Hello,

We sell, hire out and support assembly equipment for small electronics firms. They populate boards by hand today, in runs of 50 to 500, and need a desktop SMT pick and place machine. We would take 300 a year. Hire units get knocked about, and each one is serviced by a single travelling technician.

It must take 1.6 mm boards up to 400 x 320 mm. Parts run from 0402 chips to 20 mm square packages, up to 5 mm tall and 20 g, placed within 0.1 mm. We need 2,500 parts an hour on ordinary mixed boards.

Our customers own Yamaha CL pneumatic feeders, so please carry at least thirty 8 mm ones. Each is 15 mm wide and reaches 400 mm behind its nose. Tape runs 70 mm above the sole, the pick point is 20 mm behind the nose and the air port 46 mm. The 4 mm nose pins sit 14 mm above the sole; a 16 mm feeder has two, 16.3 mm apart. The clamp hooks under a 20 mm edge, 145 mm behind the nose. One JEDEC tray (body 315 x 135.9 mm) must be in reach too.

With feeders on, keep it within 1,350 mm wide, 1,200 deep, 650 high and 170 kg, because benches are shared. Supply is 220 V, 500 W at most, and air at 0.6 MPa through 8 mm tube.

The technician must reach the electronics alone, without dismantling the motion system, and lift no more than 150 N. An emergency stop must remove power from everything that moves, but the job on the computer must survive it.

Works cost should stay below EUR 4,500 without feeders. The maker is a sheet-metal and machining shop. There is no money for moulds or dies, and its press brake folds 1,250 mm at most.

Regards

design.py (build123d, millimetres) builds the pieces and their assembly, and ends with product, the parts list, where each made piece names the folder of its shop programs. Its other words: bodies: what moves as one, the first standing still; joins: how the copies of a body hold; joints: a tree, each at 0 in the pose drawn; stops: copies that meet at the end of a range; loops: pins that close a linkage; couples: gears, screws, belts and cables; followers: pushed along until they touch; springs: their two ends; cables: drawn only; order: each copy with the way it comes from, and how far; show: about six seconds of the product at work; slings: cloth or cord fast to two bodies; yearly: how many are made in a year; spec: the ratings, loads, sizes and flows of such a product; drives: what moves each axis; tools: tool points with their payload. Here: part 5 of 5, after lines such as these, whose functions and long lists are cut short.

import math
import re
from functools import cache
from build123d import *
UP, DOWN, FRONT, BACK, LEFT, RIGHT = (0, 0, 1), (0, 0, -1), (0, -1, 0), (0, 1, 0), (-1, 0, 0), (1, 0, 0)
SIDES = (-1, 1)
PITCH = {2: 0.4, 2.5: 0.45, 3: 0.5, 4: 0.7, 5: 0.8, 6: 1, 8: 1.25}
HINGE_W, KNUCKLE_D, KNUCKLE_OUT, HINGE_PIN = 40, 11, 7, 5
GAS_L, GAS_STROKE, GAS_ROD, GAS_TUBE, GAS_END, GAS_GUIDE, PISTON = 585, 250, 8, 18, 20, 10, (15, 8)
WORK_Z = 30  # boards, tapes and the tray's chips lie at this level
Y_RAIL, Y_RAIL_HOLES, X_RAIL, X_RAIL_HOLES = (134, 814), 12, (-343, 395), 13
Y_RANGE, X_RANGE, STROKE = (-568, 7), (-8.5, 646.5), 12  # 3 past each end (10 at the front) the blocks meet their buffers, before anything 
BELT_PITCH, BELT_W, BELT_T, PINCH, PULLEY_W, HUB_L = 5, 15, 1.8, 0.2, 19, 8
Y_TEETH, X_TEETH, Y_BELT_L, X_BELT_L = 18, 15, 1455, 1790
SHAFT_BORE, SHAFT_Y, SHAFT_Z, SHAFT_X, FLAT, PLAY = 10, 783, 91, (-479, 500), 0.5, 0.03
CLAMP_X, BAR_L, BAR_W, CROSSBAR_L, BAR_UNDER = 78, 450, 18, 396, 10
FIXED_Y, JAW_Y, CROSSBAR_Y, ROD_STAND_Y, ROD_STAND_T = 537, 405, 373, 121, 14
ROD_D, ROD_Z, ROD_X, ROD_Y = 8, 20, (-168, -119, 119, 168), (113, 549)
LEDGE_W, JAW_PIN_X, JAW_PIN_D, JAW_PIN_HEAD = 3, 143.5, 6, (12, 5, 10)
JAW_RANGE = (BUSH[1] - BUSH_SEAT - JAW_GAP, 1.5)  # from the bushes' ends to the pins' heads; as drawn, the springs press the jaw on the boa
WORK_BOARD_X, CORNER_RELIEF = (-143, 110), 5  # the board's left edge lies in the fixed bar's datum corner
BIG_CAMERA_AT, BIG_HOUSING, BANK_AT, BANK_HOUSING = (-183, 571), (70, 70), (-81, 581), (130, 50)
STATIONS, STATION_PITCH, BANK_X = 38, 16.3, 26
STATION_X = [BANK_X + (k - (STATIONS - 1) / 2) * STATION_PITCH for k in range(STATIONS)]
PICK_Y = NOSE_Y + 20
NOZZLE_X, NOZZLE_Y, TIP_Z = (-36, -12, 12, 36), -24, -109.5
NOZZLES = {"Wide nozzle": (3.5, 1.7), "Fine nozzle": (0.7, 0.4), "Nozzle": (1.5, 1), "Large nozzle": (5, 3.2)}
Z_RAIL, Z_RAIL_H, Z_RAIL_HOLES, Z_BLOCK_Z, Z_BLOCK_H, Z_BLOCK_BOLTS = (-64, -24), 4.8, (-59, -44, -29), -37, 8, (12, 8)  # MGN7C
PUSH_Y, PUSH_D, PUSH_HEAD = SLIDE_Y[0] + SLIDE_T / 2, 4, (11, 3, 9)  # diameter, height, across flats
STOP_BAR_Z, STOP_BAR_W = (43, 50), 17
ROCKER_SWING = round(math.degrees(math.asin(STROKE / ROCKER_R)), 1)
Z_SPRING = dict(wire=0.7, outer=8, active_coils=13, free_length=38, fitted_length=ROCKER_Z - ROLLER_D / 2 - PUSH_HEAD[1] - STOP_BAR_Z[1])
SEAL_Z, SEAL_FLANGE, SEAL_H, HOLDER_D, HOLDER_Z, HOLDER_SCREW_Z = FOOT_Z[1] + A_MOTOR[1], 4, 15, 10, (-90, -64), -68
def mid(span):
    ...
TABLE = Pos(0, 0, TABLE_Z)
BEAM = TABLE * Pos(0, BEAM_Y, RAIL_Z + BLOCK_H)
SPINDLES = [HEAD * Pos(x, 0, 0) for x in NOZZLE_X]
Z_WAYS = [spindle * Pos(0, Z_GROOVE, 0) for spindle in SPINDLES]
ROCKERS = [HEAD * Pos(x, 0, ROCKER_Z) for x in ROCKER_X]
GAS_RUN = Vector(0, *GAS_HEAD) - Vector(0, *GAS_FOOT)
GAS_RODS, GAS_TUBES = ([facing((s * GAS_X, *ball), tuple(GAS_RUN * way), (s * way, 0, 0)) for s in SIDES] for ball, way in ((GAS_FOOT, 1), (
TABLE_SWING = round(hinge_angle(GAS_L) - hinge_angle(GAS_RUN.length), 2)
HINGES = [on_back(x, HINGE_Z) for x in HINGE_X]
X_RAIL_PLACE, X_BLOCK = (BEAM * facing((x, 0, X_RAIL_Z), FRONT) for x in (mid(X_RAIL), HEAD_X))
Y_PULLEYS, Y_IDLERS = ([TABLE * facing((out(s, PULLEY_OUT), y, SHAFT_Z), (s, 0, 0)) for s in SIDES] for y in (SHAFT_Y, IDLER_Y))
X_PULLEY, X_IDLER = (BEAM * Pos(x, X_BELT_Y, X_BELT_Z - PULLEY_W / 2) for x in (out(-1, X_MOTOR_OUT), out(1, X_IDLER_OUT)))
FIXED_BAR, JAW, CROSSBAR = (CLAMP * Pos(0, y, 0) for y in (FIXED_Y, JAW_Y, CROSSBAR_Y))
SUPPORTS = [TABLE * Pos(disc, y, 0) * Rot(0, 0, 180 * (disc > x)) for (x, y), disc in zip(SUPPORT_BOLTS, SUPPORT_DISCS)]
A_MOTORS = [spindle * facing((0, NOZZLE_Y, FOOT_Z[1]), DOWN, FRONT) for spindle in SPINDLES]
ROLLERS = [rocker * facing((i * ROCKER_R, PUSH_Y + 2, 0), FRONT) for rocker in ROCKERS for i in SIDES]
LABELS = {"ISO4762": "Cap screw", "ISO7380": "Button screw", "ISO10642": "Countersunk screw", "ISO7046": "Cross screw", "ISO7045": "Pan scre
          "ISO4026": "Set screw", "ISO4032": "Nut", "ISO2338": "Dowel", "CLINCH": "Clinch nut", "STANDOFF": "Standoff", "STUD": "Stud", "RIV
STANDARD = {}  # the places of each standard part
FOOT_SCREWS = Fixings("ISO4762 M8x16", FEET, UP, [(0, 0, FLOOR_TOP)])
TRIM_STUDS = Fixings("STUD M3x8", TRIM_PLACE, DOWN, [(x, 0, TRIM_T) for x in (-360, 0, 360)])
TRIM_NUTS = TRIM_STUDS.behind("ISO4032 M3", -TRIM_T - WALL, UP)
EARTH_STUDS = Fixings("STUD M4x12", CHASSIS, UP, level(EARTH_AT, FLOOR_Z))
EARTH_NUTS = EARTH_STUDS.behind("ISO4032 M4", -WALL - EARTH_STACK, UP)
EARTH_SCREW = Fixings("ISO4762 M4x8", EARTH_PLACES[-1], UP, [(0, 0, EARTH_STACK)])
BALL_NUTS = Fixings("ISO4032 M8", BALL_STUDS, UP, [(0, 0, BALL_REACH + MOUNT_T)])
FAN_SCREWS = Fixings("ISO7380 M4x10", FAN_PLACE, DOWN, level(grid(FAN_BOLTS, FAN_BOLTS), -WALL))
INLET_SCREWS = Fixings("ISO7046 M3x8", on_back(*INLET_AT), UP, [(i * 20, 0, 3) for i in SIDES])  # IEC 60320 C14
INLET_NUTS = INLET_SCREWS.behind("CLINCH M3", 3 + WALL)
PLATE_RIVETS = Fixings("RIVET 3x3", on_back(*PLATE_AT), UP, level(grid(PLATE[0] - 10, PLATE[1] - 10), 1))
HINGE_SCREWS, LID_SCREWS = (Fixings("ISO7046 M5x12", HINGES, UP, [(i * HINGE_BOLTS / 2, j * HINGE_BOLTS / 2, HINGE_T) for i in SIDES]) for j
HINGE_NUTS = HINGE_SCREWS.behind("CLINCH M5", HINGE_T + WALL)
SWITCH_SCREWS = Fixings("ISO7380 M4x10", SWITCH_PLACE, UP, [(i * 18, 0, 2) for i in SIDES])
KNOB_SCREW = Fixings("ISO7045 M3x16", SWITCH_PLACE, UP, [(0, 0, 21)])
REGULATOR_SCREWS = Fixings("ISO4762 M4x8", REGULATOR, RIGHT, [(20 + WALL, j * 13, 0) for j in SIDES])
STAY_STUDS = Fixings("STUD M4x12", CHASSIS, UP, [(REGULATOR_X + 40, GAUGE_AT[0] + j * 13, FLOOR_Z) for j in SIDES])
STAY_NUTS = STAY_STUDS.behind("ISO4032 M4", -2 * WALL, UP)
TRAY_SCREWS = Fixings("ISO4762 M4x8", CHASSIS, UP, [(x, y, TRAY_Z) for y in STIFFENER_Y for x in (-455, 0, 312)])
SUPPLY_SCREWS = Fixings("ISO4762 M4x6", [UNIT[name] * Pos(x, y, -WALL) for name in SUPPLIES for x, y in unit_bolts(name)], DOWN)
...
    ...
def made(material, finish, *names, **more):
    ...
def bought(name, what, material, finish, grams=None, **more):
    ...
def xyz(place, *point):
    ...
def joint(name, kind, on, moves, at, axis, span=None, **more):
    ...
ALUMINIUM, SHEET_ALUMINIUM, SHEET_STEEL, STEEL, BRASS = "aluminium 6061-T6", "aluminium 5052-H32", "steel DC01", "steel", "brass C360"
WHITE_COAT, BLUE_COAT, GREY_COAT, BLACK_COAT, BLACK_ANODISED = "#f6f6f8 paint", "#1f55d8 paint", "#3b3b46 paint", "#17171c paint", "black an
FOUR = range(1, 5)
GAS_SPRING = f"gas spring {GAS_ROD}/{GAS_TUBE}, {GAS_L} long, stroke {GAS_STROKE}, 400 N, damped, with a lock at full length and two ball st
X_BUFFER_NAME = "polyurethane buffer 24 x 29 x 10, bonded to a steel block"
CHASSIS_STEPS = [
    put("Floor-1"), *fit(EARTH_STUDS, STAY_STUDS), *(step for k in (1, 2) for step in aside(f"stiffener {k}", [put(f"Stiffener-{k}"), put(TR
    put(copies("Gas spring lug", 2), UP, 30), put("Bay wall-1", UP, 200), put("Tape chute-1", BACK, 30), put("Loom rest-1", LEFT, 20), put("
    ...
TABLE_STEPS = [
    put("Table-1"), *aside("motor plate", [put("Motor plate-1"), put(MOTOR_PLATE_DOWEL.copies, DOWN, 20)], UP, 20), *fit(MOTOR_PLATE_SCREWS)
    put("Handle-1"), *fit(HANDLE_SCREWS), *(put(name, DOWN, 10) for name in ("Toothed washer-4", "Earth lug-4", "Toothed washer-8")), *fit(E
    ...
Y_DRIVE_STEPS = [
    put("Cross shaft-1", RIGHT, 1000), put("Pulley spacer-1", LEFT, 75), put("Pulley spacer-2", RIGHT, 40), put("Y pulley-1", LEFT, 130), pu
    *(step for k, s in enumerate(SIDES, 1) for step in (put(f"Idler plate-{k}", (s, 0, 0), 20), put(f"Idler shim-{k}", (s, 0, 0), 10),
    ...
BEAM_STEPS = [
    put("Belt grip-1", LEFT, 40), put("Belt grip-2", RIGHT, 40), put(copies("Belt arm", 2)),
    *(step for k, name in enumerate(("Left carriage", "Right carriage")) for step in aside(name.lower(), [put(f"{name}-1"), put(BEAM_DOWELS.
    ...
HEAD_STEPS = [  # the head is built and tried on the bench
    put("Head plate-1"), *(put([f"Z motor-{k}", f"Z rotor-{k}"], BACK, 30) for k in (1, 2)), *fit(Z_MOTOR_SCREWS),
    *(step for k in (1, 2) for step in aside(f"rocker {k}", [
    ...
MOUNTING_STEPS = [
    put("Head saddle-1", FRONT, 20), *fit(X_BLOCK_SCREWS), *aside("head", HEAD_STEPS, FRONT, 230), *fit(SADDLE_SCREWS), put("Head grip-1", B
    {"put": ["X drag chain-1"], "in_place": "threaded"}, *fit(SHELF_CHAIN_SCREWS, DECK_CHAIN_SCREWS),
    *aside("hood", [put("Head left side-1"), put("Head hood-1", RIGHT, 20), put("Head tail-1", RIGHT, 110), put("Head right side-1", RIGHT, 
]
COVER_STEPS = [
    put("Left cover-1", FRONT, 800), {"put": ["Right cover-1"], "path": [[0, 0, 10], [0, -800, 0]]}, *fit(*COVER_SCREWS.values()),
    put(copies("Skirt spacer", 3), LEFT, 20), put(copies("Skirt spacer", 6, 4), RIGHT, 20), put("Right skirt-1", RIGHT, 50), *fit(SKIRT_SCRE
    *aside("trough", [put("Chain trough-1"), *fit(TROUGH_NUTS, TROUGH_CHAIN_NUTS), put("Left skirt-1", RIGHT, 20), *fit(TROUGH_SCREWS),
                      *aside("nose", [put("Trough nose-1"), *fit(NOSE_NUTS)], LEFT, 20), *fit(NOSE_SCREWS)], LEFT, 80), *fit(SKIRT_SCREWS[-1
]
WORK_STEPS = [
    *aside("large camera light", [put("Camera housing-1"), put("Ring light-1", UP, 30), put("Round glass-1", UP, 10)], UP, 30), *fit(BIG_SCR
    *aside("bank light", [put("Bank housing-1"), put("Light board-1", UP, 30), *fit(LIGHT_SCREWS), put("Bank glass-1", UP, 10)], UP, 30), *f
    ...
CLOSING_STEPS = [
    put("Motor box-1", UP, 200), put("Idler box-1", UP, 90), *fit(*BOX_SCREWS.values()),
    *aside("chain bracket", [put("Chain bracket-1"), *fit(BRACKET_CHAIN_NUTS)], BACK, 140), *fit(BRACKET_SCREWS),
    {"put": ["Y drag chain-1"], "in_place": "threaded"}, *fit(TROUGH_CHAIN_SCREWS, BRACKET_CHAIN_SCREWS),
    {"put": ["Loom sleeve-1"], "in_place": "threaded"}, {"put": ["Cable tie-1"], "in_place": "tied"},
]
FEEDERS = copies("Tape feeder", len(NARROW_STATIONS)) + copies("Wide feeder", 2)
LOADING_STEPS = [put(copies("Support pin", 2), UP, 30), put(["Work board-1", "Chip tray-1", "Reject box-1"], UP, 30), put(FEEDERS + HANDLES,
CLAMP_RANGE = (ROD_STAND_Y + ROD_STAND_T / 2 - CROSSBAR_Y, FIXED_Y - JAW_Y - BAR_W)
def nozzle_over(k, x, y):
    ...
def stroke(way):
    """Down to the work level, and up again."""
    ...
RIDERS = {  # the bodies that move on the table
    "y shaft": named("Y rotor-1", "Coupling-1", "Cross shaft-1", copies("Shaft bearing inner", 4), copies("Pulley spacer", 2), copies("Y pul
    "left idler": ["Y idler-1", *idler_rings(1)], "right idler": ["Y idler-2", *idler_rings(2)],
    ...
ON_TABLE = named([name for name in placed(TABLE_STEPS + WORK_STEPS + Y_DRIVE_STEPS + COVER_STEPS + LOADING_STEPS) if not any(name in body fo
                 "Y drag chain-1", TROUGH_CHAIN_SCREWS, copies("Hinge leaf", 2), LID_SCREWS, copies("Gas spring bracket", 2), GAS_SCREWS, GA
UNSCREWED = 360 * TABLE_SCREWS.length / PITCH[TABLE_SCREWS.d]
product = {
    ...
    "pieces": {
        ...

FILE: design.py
        **made(SHEET_STEEL, GREY_COAT, "Left cover", "Left skirt"),
        **made(SHEET_STEEL, BLACK_COAT, "Right panel", "Motor box", "Idler box"),
        **made("galvanised steel DX51D", "zinc steel", "Electrics tray", "Regulator stay", "Tape guide"),
        **made("mild steel S235", "zinc steel", "Idler plate", "Tension lug", "Belt grip", "Gas spring bracket", "Head saddle"),
        **made(SHEET_ALUMINIUM, "aluminium", "Rating plate", "Chain shelf", "Deck"),
        **made(SHEET_ALUMINIUM, "#24242c paint", "Head hood", "Head tail", "Head left side", "Head right side"),
        **made(ALUMINIUM, "aluminium", "Table", "Post", "Left riser", "Right riser", "Motor plate", "Bearing spacer", "Pulley spacer", "Skirt spacer", "Fixed bar", "Crossbar", "Board support",
               "Support pin", "Tray strip", "Feeder plate", "Feeder stop", "Feeder hanger", "Belt arm", "Beam", "Idler block", "Bracket foot", "Head grip", "Stop bar", "Rocker", "Camera hanger", "Hanger leg"),
        **made(ALUMINIUM, "aluminium", "Jaw", threads=sunk([(i * JAW_PIN_X, 0, ROD_Z) for i in SIDES], BACK, 4, 10)),
        **made(ALUMINIUM, BLACK_ANODISED, "Slide", threads=sunk([(0, PUSH_Y, STOP_BAR_Z[0])], DOWN, 3, 7.5)),
        **made(ALUMINIUM, BLACK_ANODISED, "Left carriage", "Right carriage", "Motor stand", "Head plate", "Camera clamp", "Camera housing", "Bank housing", "Reject box"),
        **made(ALUMINIUM, "aluminium", "Feeder manifold", "Head manifold"),
        **made("stainless steel 303", "stainless steel", "Cross shaft", "Idler sleeve"),
        **made("stainless steel 303", "stainless steel", "Push rod", threads=sunk([(0, 0, 6)], DOWN, 3, 4.5, True)),
        **made("free-cutting steel 11SMnPb30", "blackened steel", "Jaw pin", threads=sunk([(0, 0, 8)], DOWN, 4, 6.5, True)),
        **made(BRASS, "brass", "Seal bush", "Nozzle holder"),
        **made("spring steel", "steel", "Slide spring", "Jaw spring"),
        **made("FR4", "green plastic", "Motion board", "Head board", "Feeder board", "Light board"),

        **bought("Foot", "machine foot 100 x 80 x 34, rubber on steel, M8", "rubber", BLACK, 520),
        **bought("Fan", "fan 120 x 25, 24 V 3 W", "PBT-GF30", "black plastic", 140),
        **bought("Loom sleeve", "braided cable sleeve 60 wide", "PET", "black plastic", 15, flexible=True), **bought("Cable tie", "cable tie 4.8 x 200", "PA6", "black plastic", flexible=True),
        **bought("Drain grommet", "grommet 11", "rubber", BLACK), **bought("Bay grommet", "grommet 26", "rubber", BLACK),
        **bought("Air inlet", "bulkhead push-in fitting for 8 mm tube", "brass", "chrome", 22), **bought("Air inlet nut", "bulkhead nut M14x1", "brass", "chrome"),
        **bought("Mains inlet", "IEC C14 inlet with fuse 250 V 5 A", "PA6", "black plastic", 25),
        **bought("Hinge", "butt hinge 40 x 40, steel pin", "zinc", "black paint"), **bought("Hinge leaf", "butt hinge 40 x 40, steel pin", "zinc", "black paint"),
        **bought("Gas spring tube", GAS_SPRING, STEEL, "black paint"), **bought("Gas spring rod", GAS_SPRING, STEEL, "blackened steel"), **bought("Ball stud", GAS_SPRING, STEEL, "zinc steel"),
        **bought("Main switch", "rotary cam switch, two poles, 250 V 20 A", "PA6", "grey plastic", 130), **bought("Switch dial", "yellow dial of a main switch", "PC", "#f2b81c plastic"),
        **bought("Switch knob", "red knob of a main switch", "PC", "#e0302c plastic"),
        **bought("Stop legend", "emergency stop legend plate 60", "PC", "#f6e022 plastic"), **bought("Stop button", "emergency stop button 22 mm, 40 mushroom", "PA6", "#ee2b3c plastic"),
        **bought("Stop contacts", "contact block, two NC, 250 V 6 A", "PA6", "grey plastic", 35),
        **bought("Start button", "metal push button 22 mm", "stainless steel 304", "chrome"), **bought("Start contacts", "contact block, NO, 250 V 6 A", "PA6", "grey plastic", 30),
        **bought("Earth lug", "ring terminal M4", "copper", "tin"), **bought("Toothed washer", "serrated lock washer DIN 6798 A, M4", STEEL, "zinc steel"),
        **bought("Filter regulator", "filter regulator G1/4 with gauge, 0.6 MPa", "zinc", "grey plastic", 320),
        **bought("48 V supply", "enclosed power supply 230 V to 48 V 7.3 A 350 W", "aluminium", "aluminium", 760),
        **bought("24 V supply", "enclosed power supply 230 V to 24 V 4.5 A 100 W", "aluminium", "aluminium", 340),
        **bought("12 V supply", "enclosed power supply 230 V to 12 V 4.2 A 50 W", "aluminium", "aluminium", 230),
        **bought("Y drive", "closed-loop stepper drive 48 V 8 A", "aluminium", "black paint", 580), **bought("X drive", "closed-loop stepper drive 48 V 5.6 A", "aluminium", "black paint", 280),
        **bought("Computer", "fanless industrial computer 12 V 30 W, four USB in front, eight USB and a supply terminal behind", "aluminium", "#23262e paint", 1500),
        **bought("Mains filter", "mains filter 250 V 6 A", "steel", "tin", 110), **bought("Mains terminals", "terminal strip 250 V 16 A, L, N and earth", "PA6", "grey plastic", 50),
        **bought("Contactor", "contactor 9 A, three poles for 20 A at 48 V DC and one NO auxiliary, coil 24 V", "PA6", "grey plastic", 260),
        **bought("Stop relay", "emergency stop relay 24 V, two channels, with instant contacts and contacts delayed by 0.5 s, on screw lugs", "PA6", "grey plastic", 250),
        **bought("Y rail", "linear guide HGH20HA on HGR20 rail", STEEL, STEEL), **bought("Y block", "linear guide HGH20HA on HGR20 rail", STEEL, STEEL),
        **bought("Y wiper", "linear guide HGH20HA on HGR20 rail", "acetal (POM)", "#b3202c plastic"), **bought("X rail", "linear guide HGH20CA on HGR20 rail", STEEL, STEEL),
        **bought("Rail block", "linear guide HGH20CA on HGR20 rail", STEEL, STEEL), **bought("Block wiper", "linear guide HGH20CA on HGR20 rail", "acetal (POM)", "#b3202c plastic"),
        **bought("Rail plug", "rail hole plug C5", "PA6", "#2fae84 plastic"),
        **bought("Y buffer", "polyurethane rail buffer 50 x 19 x 12, with steel sleeves", "TPU", "#ebe05a plastic"),
        **bought("X buffer", X_BUFFER_NAME, "TPU", "#ebe05a plastic"), **bought("X buffer block", X_BUFFER_NAME, STEEL, "blackened steel"),
        **bought("Y motor", "closed-loop stepper motor NEMA 34, 4.5 N m 6 A, encoder 1000 lines", STEEL, BLACK_COAT, 3100), **bought("Y rotor", "closed-loop stepper motor NEMA 34, 4.5 N m 6 A, encoder 1000 lines", STEEL, STEEL, 900),
        **bought("X motor", "closed-loop stepper motor 60 mm, 2.2 N m 5 A, encoder 1000 lines", STEEL, "#2c2c33 paint", 1050), **bought("X rotor", "closed-loop stepper motor 60 mm, 2.2 N m 5 A, encoder 1000 lines", STEEL, STEEL, 300),
        **bought("Z motor", "stepper motor NEMA 17, 0.4 N m 1.2 A", STEEL, BLACK_COAT, 215), **bought("Z rotor", "stepper motor NEMA 17, 0.4 N m 1.2 A", STEEL, STEEL, 65),
        **bought("A motor", "hollow-shaft stepper motor NEMA 8, 0.018 N m 0.5 A", STEEL, BLACK_COAT, 45), **bought("A rotor", "hollow-shaft stepper motor NEMA 8, 0.018 N m 0.5 A", STEEL, STEEL, 13),
        **bought("Coupling", "clamp coupling 32 x 35, bores 14 and 10", ALUMINIUM, "aluminium"),
        **{f"{use} {ring}": {"bought": f"BEARING {size}"} for use, size in (("Shaft bearing", "6900"), ("Idler bearing", "695"), ("Roller", "623")) for ring in ("inner", "outer")},
        **bought("Y pulley", "timing pulley HTD 5M, 18 teeth, bore 10", ALUMINIUM, "aluminium"), **bought("Y idler", "toothed idler HTD 5M, 18 teeth", ALUMINIUM, "aluminium"),
        **bought("X pulley", "timing pulley HTD 5M, 15 teeth, bore 8", ALUMINIUM, "aluminium"), **bought("X idler", "toothed idler HTD 5M, 15 teeth", ALUMINIUM, "aluminium"),
        **bought("Y belt", f"timing belt HTD {Y_BELT_L}-5M-{BELT_W}", "rubber", BLACK), **bought("X belt", f"timing belt HTD {X_BELT_L}-5M-{BELT_W}", "rubber", BLACK),
        **bought("Idler shim", "shim washer 5 x 8 x 1", STEEL, STEEL),
        **bought("Y limit sensor", "inductive proximity sensor 8 x 8 x 40, side sensing 2.5 mm, 24 V", "zinc", "black paint", 10),
        **bought("X limit sensor", "inductive proximity sensor 8 x 8 x 40, end sensing 2.5 mm, 24 V", "zinc", "black paint", 10), **bought("Light barrier", "through-beam photoelectric sensor 24 V", "PBT-GF30", "black plastic"),
        **bought("Y drag chain", "drag chain 56 x 24, radius 70, with end brackets and tie combs", "PA6", "black plastic", flexible=True),
        **bought("X drag chain", "drag chain 47 x 18, radius 56, with end brackets and tie combs", "PA6", "black plastic", flexible=True),
        **bought("Guide rod", "hardened ground shaft 8 h6", STEEL, "chrome"), **bought("Rod stand", "shaft support SK8 with its clamp screw", ALUMINIUM, "aluminium"),
        **bought("Jaw bush", "linear ball bush LM8UU, 8 x 15 x 24", STEEL, STEEL, 16), **bought("Crossbar bush", "linear ball bush LM8SUU, 8 x 15 x 17", STEEL, STEEL, 11),
        **bought("Thumb screw", "knurled thumb screw M5 x 28, brass tip", STEEL, STEEL),
        **bought("Handle", "folding handle 120", "stainless steel 304", "chrome"),
        **bought("Work board", "circuit board being populated", "FR4", "#3dba84 plastic", prop=True), **bought("Chip tray", "JEDEC matrix tray", "PS", "#26262e plastic", prop=True),
        **bought("Ring light", "LED ring light 58 mm, 24 V 2 W", "PC", "red plastic"), **bought("Head light", "LED ring light 24 mm with its lens clamp, 24 V 1 W", "PC", "black plastic"),
        **bought("Round glass", "window glass 63.6 x 2", "glass", "clear"), **bought("Bank glass", "window glass 113.6 x 39.6 x 2", "glass", "clear"),
        **bought("Camera", "USB camera 22 mm with lens, 5 V 1 W", "aluminium", "black paint", 30),
        **{"Port seal": {"bought": "ORING 4x1.5"}, "Nozzle seal": {"bought": "ORING 3.4x1"}},
        **bought("Feeder valve", "3/2 solenoid valve 10 mm, 24 V 1 W, with gasket and captive screws", "PBT-GF30", "#e4e4e0 plastic", 16),
        **bought("Ejector", "vacuum ejector with solenoid valve and automatic blow-off pulse, -80 kPa, 24 V 1 W, with gasket and captive screws", "PBT-GF30", "#e4e4e0 plastic", 30),
        **bought("Manifold elbow", "push-in elbow M8 for 6 mm tube, with sealing ring", "brass", "chrome"), **bought("Manifold plug", "blanking plug M8, with sealing ring", "brass", "chrome"),
        **bought("Hose barb", "hose barb M5 for 4 mm tube, with sealing ring", "brass", "brass"), **bought("Board spacer", "spacer 6 x 3.2 x 8", "PA6", "white plastic"),
        **bought("Tape feeder", "pneumatic tape feeder CL 8 mm, with its toggle clamp", STEEL, "#b9b4ac steel", 800),
        **bought("Black feeder handle", "pneumatic tape feeder CL 8 mm, with its toggle clamp", "PA6", "black plastic"), **bought("Blue feeder handle", "pneumatic tape feeder CL 8 mm, with its toggle clamp", "PA6", "#2a2f9c plastic"),
        **bought("Wide feeder", "pneumatic tape feeder CL 16 mm, with its toggle clamp", STEEL, "#b9b4ac steel", 1300),
        **bought("Slide rail", "miniature linear guide MGN7C", "stainless steel 420", STEEL), **bought("Slide block", "miniature linear guide MGN7C", "stainless steel 420", STEEL),
        **bought("Slot sensor", "slotted optical sensor 5 V", "PC", "black plastic"),
        **{name: {"bought": f"placement nozzle {tip:.1f} / {bore:.1f}, its tip sprung by 2 mm", "material": STEEL, "finish": "blackened steel"} for name, (tip, bore) in NOZZLES.items()},
        **{f"{LABELS[name.split()[0]]} {name.split()[1]}": {"bought": name} for name in STANDARD},
        **bought("Cross screw M5x12", "countersunk screw with cross recess, M5 x 12", "stainless steel 304", "stainless steel"),
        **bought("Cross screw M3x8", "countersunk screw with cross recess, M3 x 8", STEEL, "zinc steel"),
        **{screws.copies[0].rpartition("-")[0]: {"bought": screws.name, "finish": "stainless steel"} for screws in (KNOB_SCREW, PANEL_SCREWS, ROD_STAND_SCREWS)},
    },
    "bodies": {
        "frame": ["Floor-1"], "table": ON_TABLE, **RIDERS,
        **{f"table screw {k}": [name] for k, name in enumerate(TABLE_SCREWS.copies, 1)},
        **{f"gas {half} {k}": [f"Gas spring {half}-{k}"] for k in (1, 2) for half in ("rod", "tube")},
    },
    "joins": [
        # The chassis and the head's hood are stitch welded by TIG
        *pairs(["Stiffener-1", "Stiffener-2", *copies("Gas spring lug", 2), "Bay wall-1", "Left side-1", "Right side-1", "Apron-1", "Air panel-1", "Power panel-1"], "Floor-1", "weld"),
        *pairs(["Apron-1", "Table ledge-1", "Air panel-1", "Gas spring lug-1"], "Left side-1", "weld"), *pairs(["Air panel-1", "Power panel-1", "Loom rest-1", "Tape chute-1"], "Bay wall-1", "weld"),
        *pairs(["Apron-1", "Table ledge-1", "Power panel-1", "Switch ring-1", "Port frame-1", "Port frame-2", "Gas spring lug-2"], "Right side-1", "weld"), ["Switch plate-1", "Switch ring-1", "weld"],
        *(join for side in ("Head left side-1", "Head right side-1") for join in pairs(["Head hood-1", "Head tail-1"], side, "weld")),
        *pairs(TABLE_NUTS, ["Table ledge-1", "Table ledge-1", "Air panel-1", "Power panel-1"], "press"), *pairs(HINGE_NUTS, ["Air panel-1", "Power panel-1"], "press"),
        *(join for pressed, sheet in ((TRIM_STUDS, "Trim-1"), (EARTH_STUDS, "Floor-1"), (STAY_STUDS, "Floor-1"), (TRAY_NUTS, copies("Stiffener", 2)), (INLET_NUTS, "Power panel-1"),
                                      (GAS_NUTS, copies("Gas spring bracket", 2)), (GUIDE_NUTS, "Tape guide-1"),
                                      (UNIT_NUTS, "Electrics tray-1"), (MOTION_STANDOFFS, "Electrics tray-1"), (TROUGH_NUTS, "Chain trough-1"), (TROUGH_CHAIN_NUTS, "Chain trough-1"),
                                      (NOSE_NUTS, "Trough nose-1"), (SHELF_CHAIN_NUTS, "Chain shelf-1"), (BRACKET_CHAIN_NUTS, "Chain bracket-1"),
                                      (HEAD_STANDOFFS, "Deck-1"), (DECK_CHAIN_NUTS, "Deck-1"), (HOOD_NUTS, "Deck-1"))
          for join in pairs(pressed, sheet, "press")),
        *pairs(FOOT_DOWELS, copies("Post", 4), "press"), *pairs(HEAD_DOWELS, copies("Post", 4), "press"),
        *pairs(MOTOR_PLATE_DOWEL, "Motor plate-1", "press"), *pairs(BEAM_DOWELS, ["Left carriage-1", "Right carriage-1"], "press"),
        ["Cable tie-1", "Loom sleeve-1", "tie"], ["Cable tie-1", "Loom rest-1", "tie"],
        *pairs(copies("Rail plug", 2 * Y_RAIL_HOLES), copies("Y rail", 2), "press"), *pairs(copies("Rail plug", 2 * Y_RAIL_HOLES + X_RAIL_HOLES, 2 * Y_RAIL_HOLES + 1), "X rail-1", "press"),
        *pairs(copies("Shaft bearing outer", 4), ["Left riser-1", "Right riser-1"], "press"), *pairs(copies("Shaft bearing inner", 4), "Cross shaft-1", "glue"),
        *pairs(copies("Idler bearing outer", 6), ["Y idler-1", "Y idler-2", "X idler-1"], "press"), ["Coupling-1", "Y rotor-1", "clamp"], ["Coupling-1", "Cross shaft-1", "clamp"],
        # The ball bushes are set with retaining compound, which cures with the rods through them
        *pairs(copies("Jaw bush", 4), "Jaw-1", "glue"), *pairs(copies("Crossbar bush", 2), "Crossbar-1", "glue"), *pairs(copies("Guide rod", 4), copies("Rod stand", 4), "clamp"),
        *pairs(copies("X buffer", 2), copies("X buffer block", 2), "glue"), ["Ring light-1", "Camera housing-1", "glue"], ["Round glass-1", "Camera housing-1", "glue"], ["Bank glass-1", "Bank housing-1", "glue"],
        ["Camera-6", "Camera clamp-1", "clamp"], ["Head light-1", "Camera-6", "clamp"], *pairs(copies("Nozzle seal", 4), copies("Nozzle holder", 4), "press"),
        *pairs(copies("Port seal", STATIONS), "Feeder plate-1", "press"), *pairs(copies("Port seal", 2 * STATIONS, STATIONS + 1), "Feeder manifold-1", "press"), *pairs(FEEDERS, "Feeder plate-1", "clamp"),
        ["Reject box-1", "Table-1", "rests"], *(["Chip tray-1", strip, "rests"] for strip in copies("Tray strip", 2)),
    ],
    "joints": [
        *(joint(f"table screw {k}", "screw", "frame", f"table screw {k}", xyz(place), UP, (0, UNSCREWED), pitch=PITCH[TABLE_SCREWS.d], comes_out=True) for k, place in enumerate(TABLE_SCREWS.places, 1)),
        joint("table", "hinge", "frame", "table", xyz(HINGES[0], 0, 0, KNUCKLE_OUT), LEFT, (0, TABLE_SWING),
              after={f"table screw {k}": UNSCREWED for k in FOUR}, holds_by=["Gas spring tube-1", "Gas spring rod-1"]),
        *(joint(f"gas rod {k}", "hinge", "frame", f"gas rod {k}", xyz(place), LEFT) for k, place in enumerate(GAS_RODS, 1)),
        *(joint(f"gas tube {k}", "slide", f"gas rod {k}", f"gas tube {k}", xyz(place), GAS_RUN.normalized(), (0, round(GAS_L - GAS_RUN.length, 2))) for k, place in enumerate(GAS_RODS, 1)),
        joint("y", "slide", "table", "beam", xyz(BEAM), BACK, Y_RANGE),
        joint("y shaft", "hinge", "table", "y shaft", xyz(TABLE, 0, SHAFT_Y, SHAFT_Z), LEFT),
        *(joint(name, "hinge", "table", name, xyz(place), LEFT) for name, place in zip(("left idler", "right idler"), Y_IDLERS)),
        joint("x", "slide", "beam", "head", xyz(X_BLOCK), RIGHT, X_RANGE),
        joint("x shaft", "hinge", "beam", "x shaft", xyz(X_PULLEY), UP), joint("x idler", "hinge", "beam", "x idler", xyz(X_IDLER), UP),
        *(joint(f"rocker {k}", "hinge", "head", f"rocker {k}", xyz(ROCKERS[k - 1]), BACK, (-ROCKER_SWING, ROCKER_SWING)) for k in (1, 2)),
        *(joint(f"roller {k}", "hinge", f"rocker {(k + 1) // 2}", f"roller {k}", xyz(ROLLERS[k - 1]), BACK) for k in FOUR),
        *(joint(f"z{k}", "slide", "head", f"slide {k}", xyz(Z_WAYS[k - 1], 0, -Z_RAIL_H, Z_BLOCK_Z), UP, (-STROKE, 0)) for k in FOUR),
        *(joint(f"a{k}", "hinge", f"slide {k}", f"spindle {k}", xyz(A_MOTORS[k - 1]), UP, (0, 360)) for k in FOUR),
        joint("board", "slide", "table", "work board", xyz(TABLE, mid(WORK_BOARD_X), mid((JAW_Y, FIXED_Y)), WORK_Z), UP, (0, 40), loose=True),
        *(joint(f"support pin {k}", "slide", "table", f"support pin {k}", xyz(SUPPORTS[k - 1]), UP, (0, 30), loose=True, after={"board": 40}) for k in (1, 2)),
        joint("clamp width", "slide", "table", "crossbar", xyz(CROSSBAR, 0, 0, ROD_Z), BACK, CLAMP_RANGE, holds_by=["Thumb screw-1", "Guide rod-1"]),
        joint("jaw", "slide", "crossbar", "jaw", xyz(JAW, 0, 0, ROD_Z), BACK, JAW_RANGE),
    ],
    "loops": [{"between": [f"gas tube {k}", "table"], "at": xyz(place), "axis": list(LEFT)} for k, place in enumerate(GAS_TUBES, 1)],

    "stops": [{"joint": "table", "at": 0, "between": ["Table-1", "Table ledge-1"]}, {"joint": "table", "at": TABLE_SWING, "between": ["Gas spring tube-1", "Gas spring rod-1"]}]
             + [{"joint": f"z{k}", "at": 0, "between": [f"Slide-{k}", "Stop bar-1"]} for k in FOUR]
             + [{"joint": "jaw", "at": end, "between": [stop, "Crossbar-1"]} for end, stop in zip(JAW_RANGE, ("Jaw bush-1", "Jaw pin-1"))],
    "couples": [
        {"follows": "y shaft", "drive": "y", "ratio": 360 / (Y_TEETH * BELT_PITCH), "between": ["Y pulley-1", "Belt grip-1"], "belt": "Y belt-1"},
        *({"follows": name, "drive": "y shaft", "between": [f"Y idler-{k}", f"Y pulley-{k}"], "belt": f"Y belt-{k}"} for k, name in ((1, "left idler"), (2, "right idler"))),
        {"follows": "x shaft", "drive": "x", "ratio": 360 / (X_TEETH * BELT_PITCH), "between": ["X pulley-1", "Head grip-1"], "belt": "X belt-1"},
        {"follows": "x idler", "drive": "x shaft", "between": ["X idler-1", "X pulley-1"], "belt": "X belt-1"},
    ],
    "followers": [{"joint": f"z{k}", "between": [f"Push rod-{k}", f"Roller outer-{k}"], "toward": 1} for k in FOUR],
    "springs": [
        *({"copy": f"Slide spring-{k}", "to": ["head", xyz(SPINDLES[k - 1], 0, PUSH_Y, STOP_BAR_Z[1])],
           "from": [f"slide {k}", xyz(SPINDLES[k - 1], 0, PUSH_Y, STOP_BAR_Z[1] + Z_SPRING["fitted_length"])]} for k in FOUR),
        *({"copy": f"Jaw spring-{k}", "from": ["crossbar", xyz(CROSSBAR, i * JAW_PIN_X, BAR_W, ROD_Z)], "to": ["jaw", xyz(JAW, i * JAW_PIN_X, 0, ROD_Z)]} for k, i in enumerate(SIDES, 1)),
    ],
    "slings": [["Y drag chain-1", "table", "beam"], ["X drag chain-1", "beam", "head"]],
    # Peak is a stepper's holding torque, for a belt over the pulley's pitch radius. Rated is what it keeps at speed: half on the gantry, two thirds on the slower head.
    "drives": [
        {"joint": "y", "by": ["Y motor-1", "Y rotor-1"], "rated": 157, "peak": 314, "speed": 1000},
        {"joint": "x", "by": ["X motor-1", "X rotor-1"], "rated": 92, "peak": 184, "speed": 1000},
        *({"joint": f"rocker {k}", "by": [f"Z motor-{k}", f"Z rotor-{k}"], "rated": 0.28, "peak": 0.4, "speed": 900} for k in (1, 2)),
        *({"joint": f"a{k}", "by": [f"A motor-{k}", f"A rotor-{k}"], "rated": 0.012, "peak": 0.018, "speed": 1800} for k in FOUR),
    ],
    # Each holder takes any of the nozzles, and carries 20 g with the large one, which pulls 0.64 N
    "tools": [{"on": f"Nozzle holder-{k}", "at": xyz(SPINDLES[k - 1], 0, NOZZLE_Y, TIP_Z), "payload_kg": 0.02} for k in FOUR],
    # Supply rails
    #   220 V, 2.3 A: fused inlet > main switch > filter > terminals > the three supplies.
    #                 Earth: inlet > its own stud in the floor; from two more studs to the terminals and to a lug under the table.
    #   48 V, 7.3 A:  two poles of the contactor in series > Y drive (8 A peak) > Y motor and encoder leads; X drive (5.6 A peak) > X motor and encoder leads, through the Y chain.
    #   24 V, 4.5 A:  motion board > stop relay, two camera lights, four limit sensors, the light barrier, and the head board's logic and light.
    #                 Through the contactor's third pole and back to the motion board > the fan, the head's six drivers and four ejectors, and the feeder boards.
    #   12 V, 4.2 A:  computer, at the terminal on its inner side; seven of the eight USB sockets there take the motion board and the six cameras.
    # Stop circuit: the stop button's two NC contacts > the stop relay's two channels; the start button sets the relay.
    #   24 V > the relay's delayed contact > the contactor's coil > a switch on the motion board. The contactor's auxiliary tells the board that it has closed.
    #   Stop opens the relay's instant contact, and the board makes both gantry drives brake. After 0.5 s, whatever they do, the delayed contact opens the coil's supply,
    #   and the contactor cuts both gantry drives, the head's motors and ejectors, the feeder valves and the fan. The computer stays on.
    #   The board closes its switch only once it has seen the start button open and the motor supply dead, so a stuck button or a welded pole bars a restart.
    # Head board: six stepper drivers (2 A peak) > two Z and four A motors; four switches > ejectors; one > head light; two inputs < slot sensors.
    # Feeder boards: shift-register drivers > 19 valves each; their outputs stay off until the motion board has cleared them.
    # No axis has a brake: springs lift the nozzles when power goes, and the gantry coasts.
    # Air, 0.6 MPa: inlet > filter regulator > feeder manifold, and through both chains > head manifold > ejectors > seal bushes > hollow shafts > nozzles.
    "cables": MAINS + LOW_VOLTAGE + GANTRY + HEAD_LEADS + AIR,
    "order": [*CHASSIS_STEPS, *aside("table", TABLE_STEPS, UP, 140), *fit(TABLE_SCREWS, GAS_SCREWS), *(put([f"Hinge-{k}", f"Hinge leaf-{k}"], BACK, 20) for k in (1, 2)),
              *fit(HINGE_SCREWS, LID_SCREWS), *WORK_STEPS, *Y_DRIVE_STEPS, *BEAM_STEPS, *COVER_STEPS, *CLOSING_STEPS, *MOUNTING_STEPS, *LOADING_STEPS],
    "show": [
        {"move": nozzle_over(1, STATION_X[8], PICK_Y), "seconds": 0.8}, *stroke(-1), {"move": nozzle_over(2, STATION_X[10], PICK_Y), "seconds": 0.2}, *stroke(1),
        {"move": nozzle_over(1, BANK_AT[0] + NOZZLE_X[0], BANK_AT[1]), "seconds": 0.4}, {"move": {f"a{k}": 90 * (1 + k % 3) for k in FOUR}, "seconds": 0.5},
        {"move": nozzle_over(1, -60, 490), "seconds": 0.6}, *stroke(-1), {"move": nozzle_over(1, -10, 445), "seconds": 0.4}, *stroke(1),
        {"move": {"x": 0, "y": 0, **{f"a{k}": 0 for k in FOUR}}, "seconds": 0.9},
    ],
    "spec": {"size": [1185, None, 560], "grams": 148000, "volts": 220, "watts": 500,
             "flows": [{"of": "air", "bar": 0.8, "in": xyz(SPINDLES[3], 0, NOZZLE_Y, TIP_Z + 5), "out": xyz(SPINDLES[3], 0, NOZZLE_Y, SEAL_Z + SEAL_H - 5), "bore": 0.9}]},
}
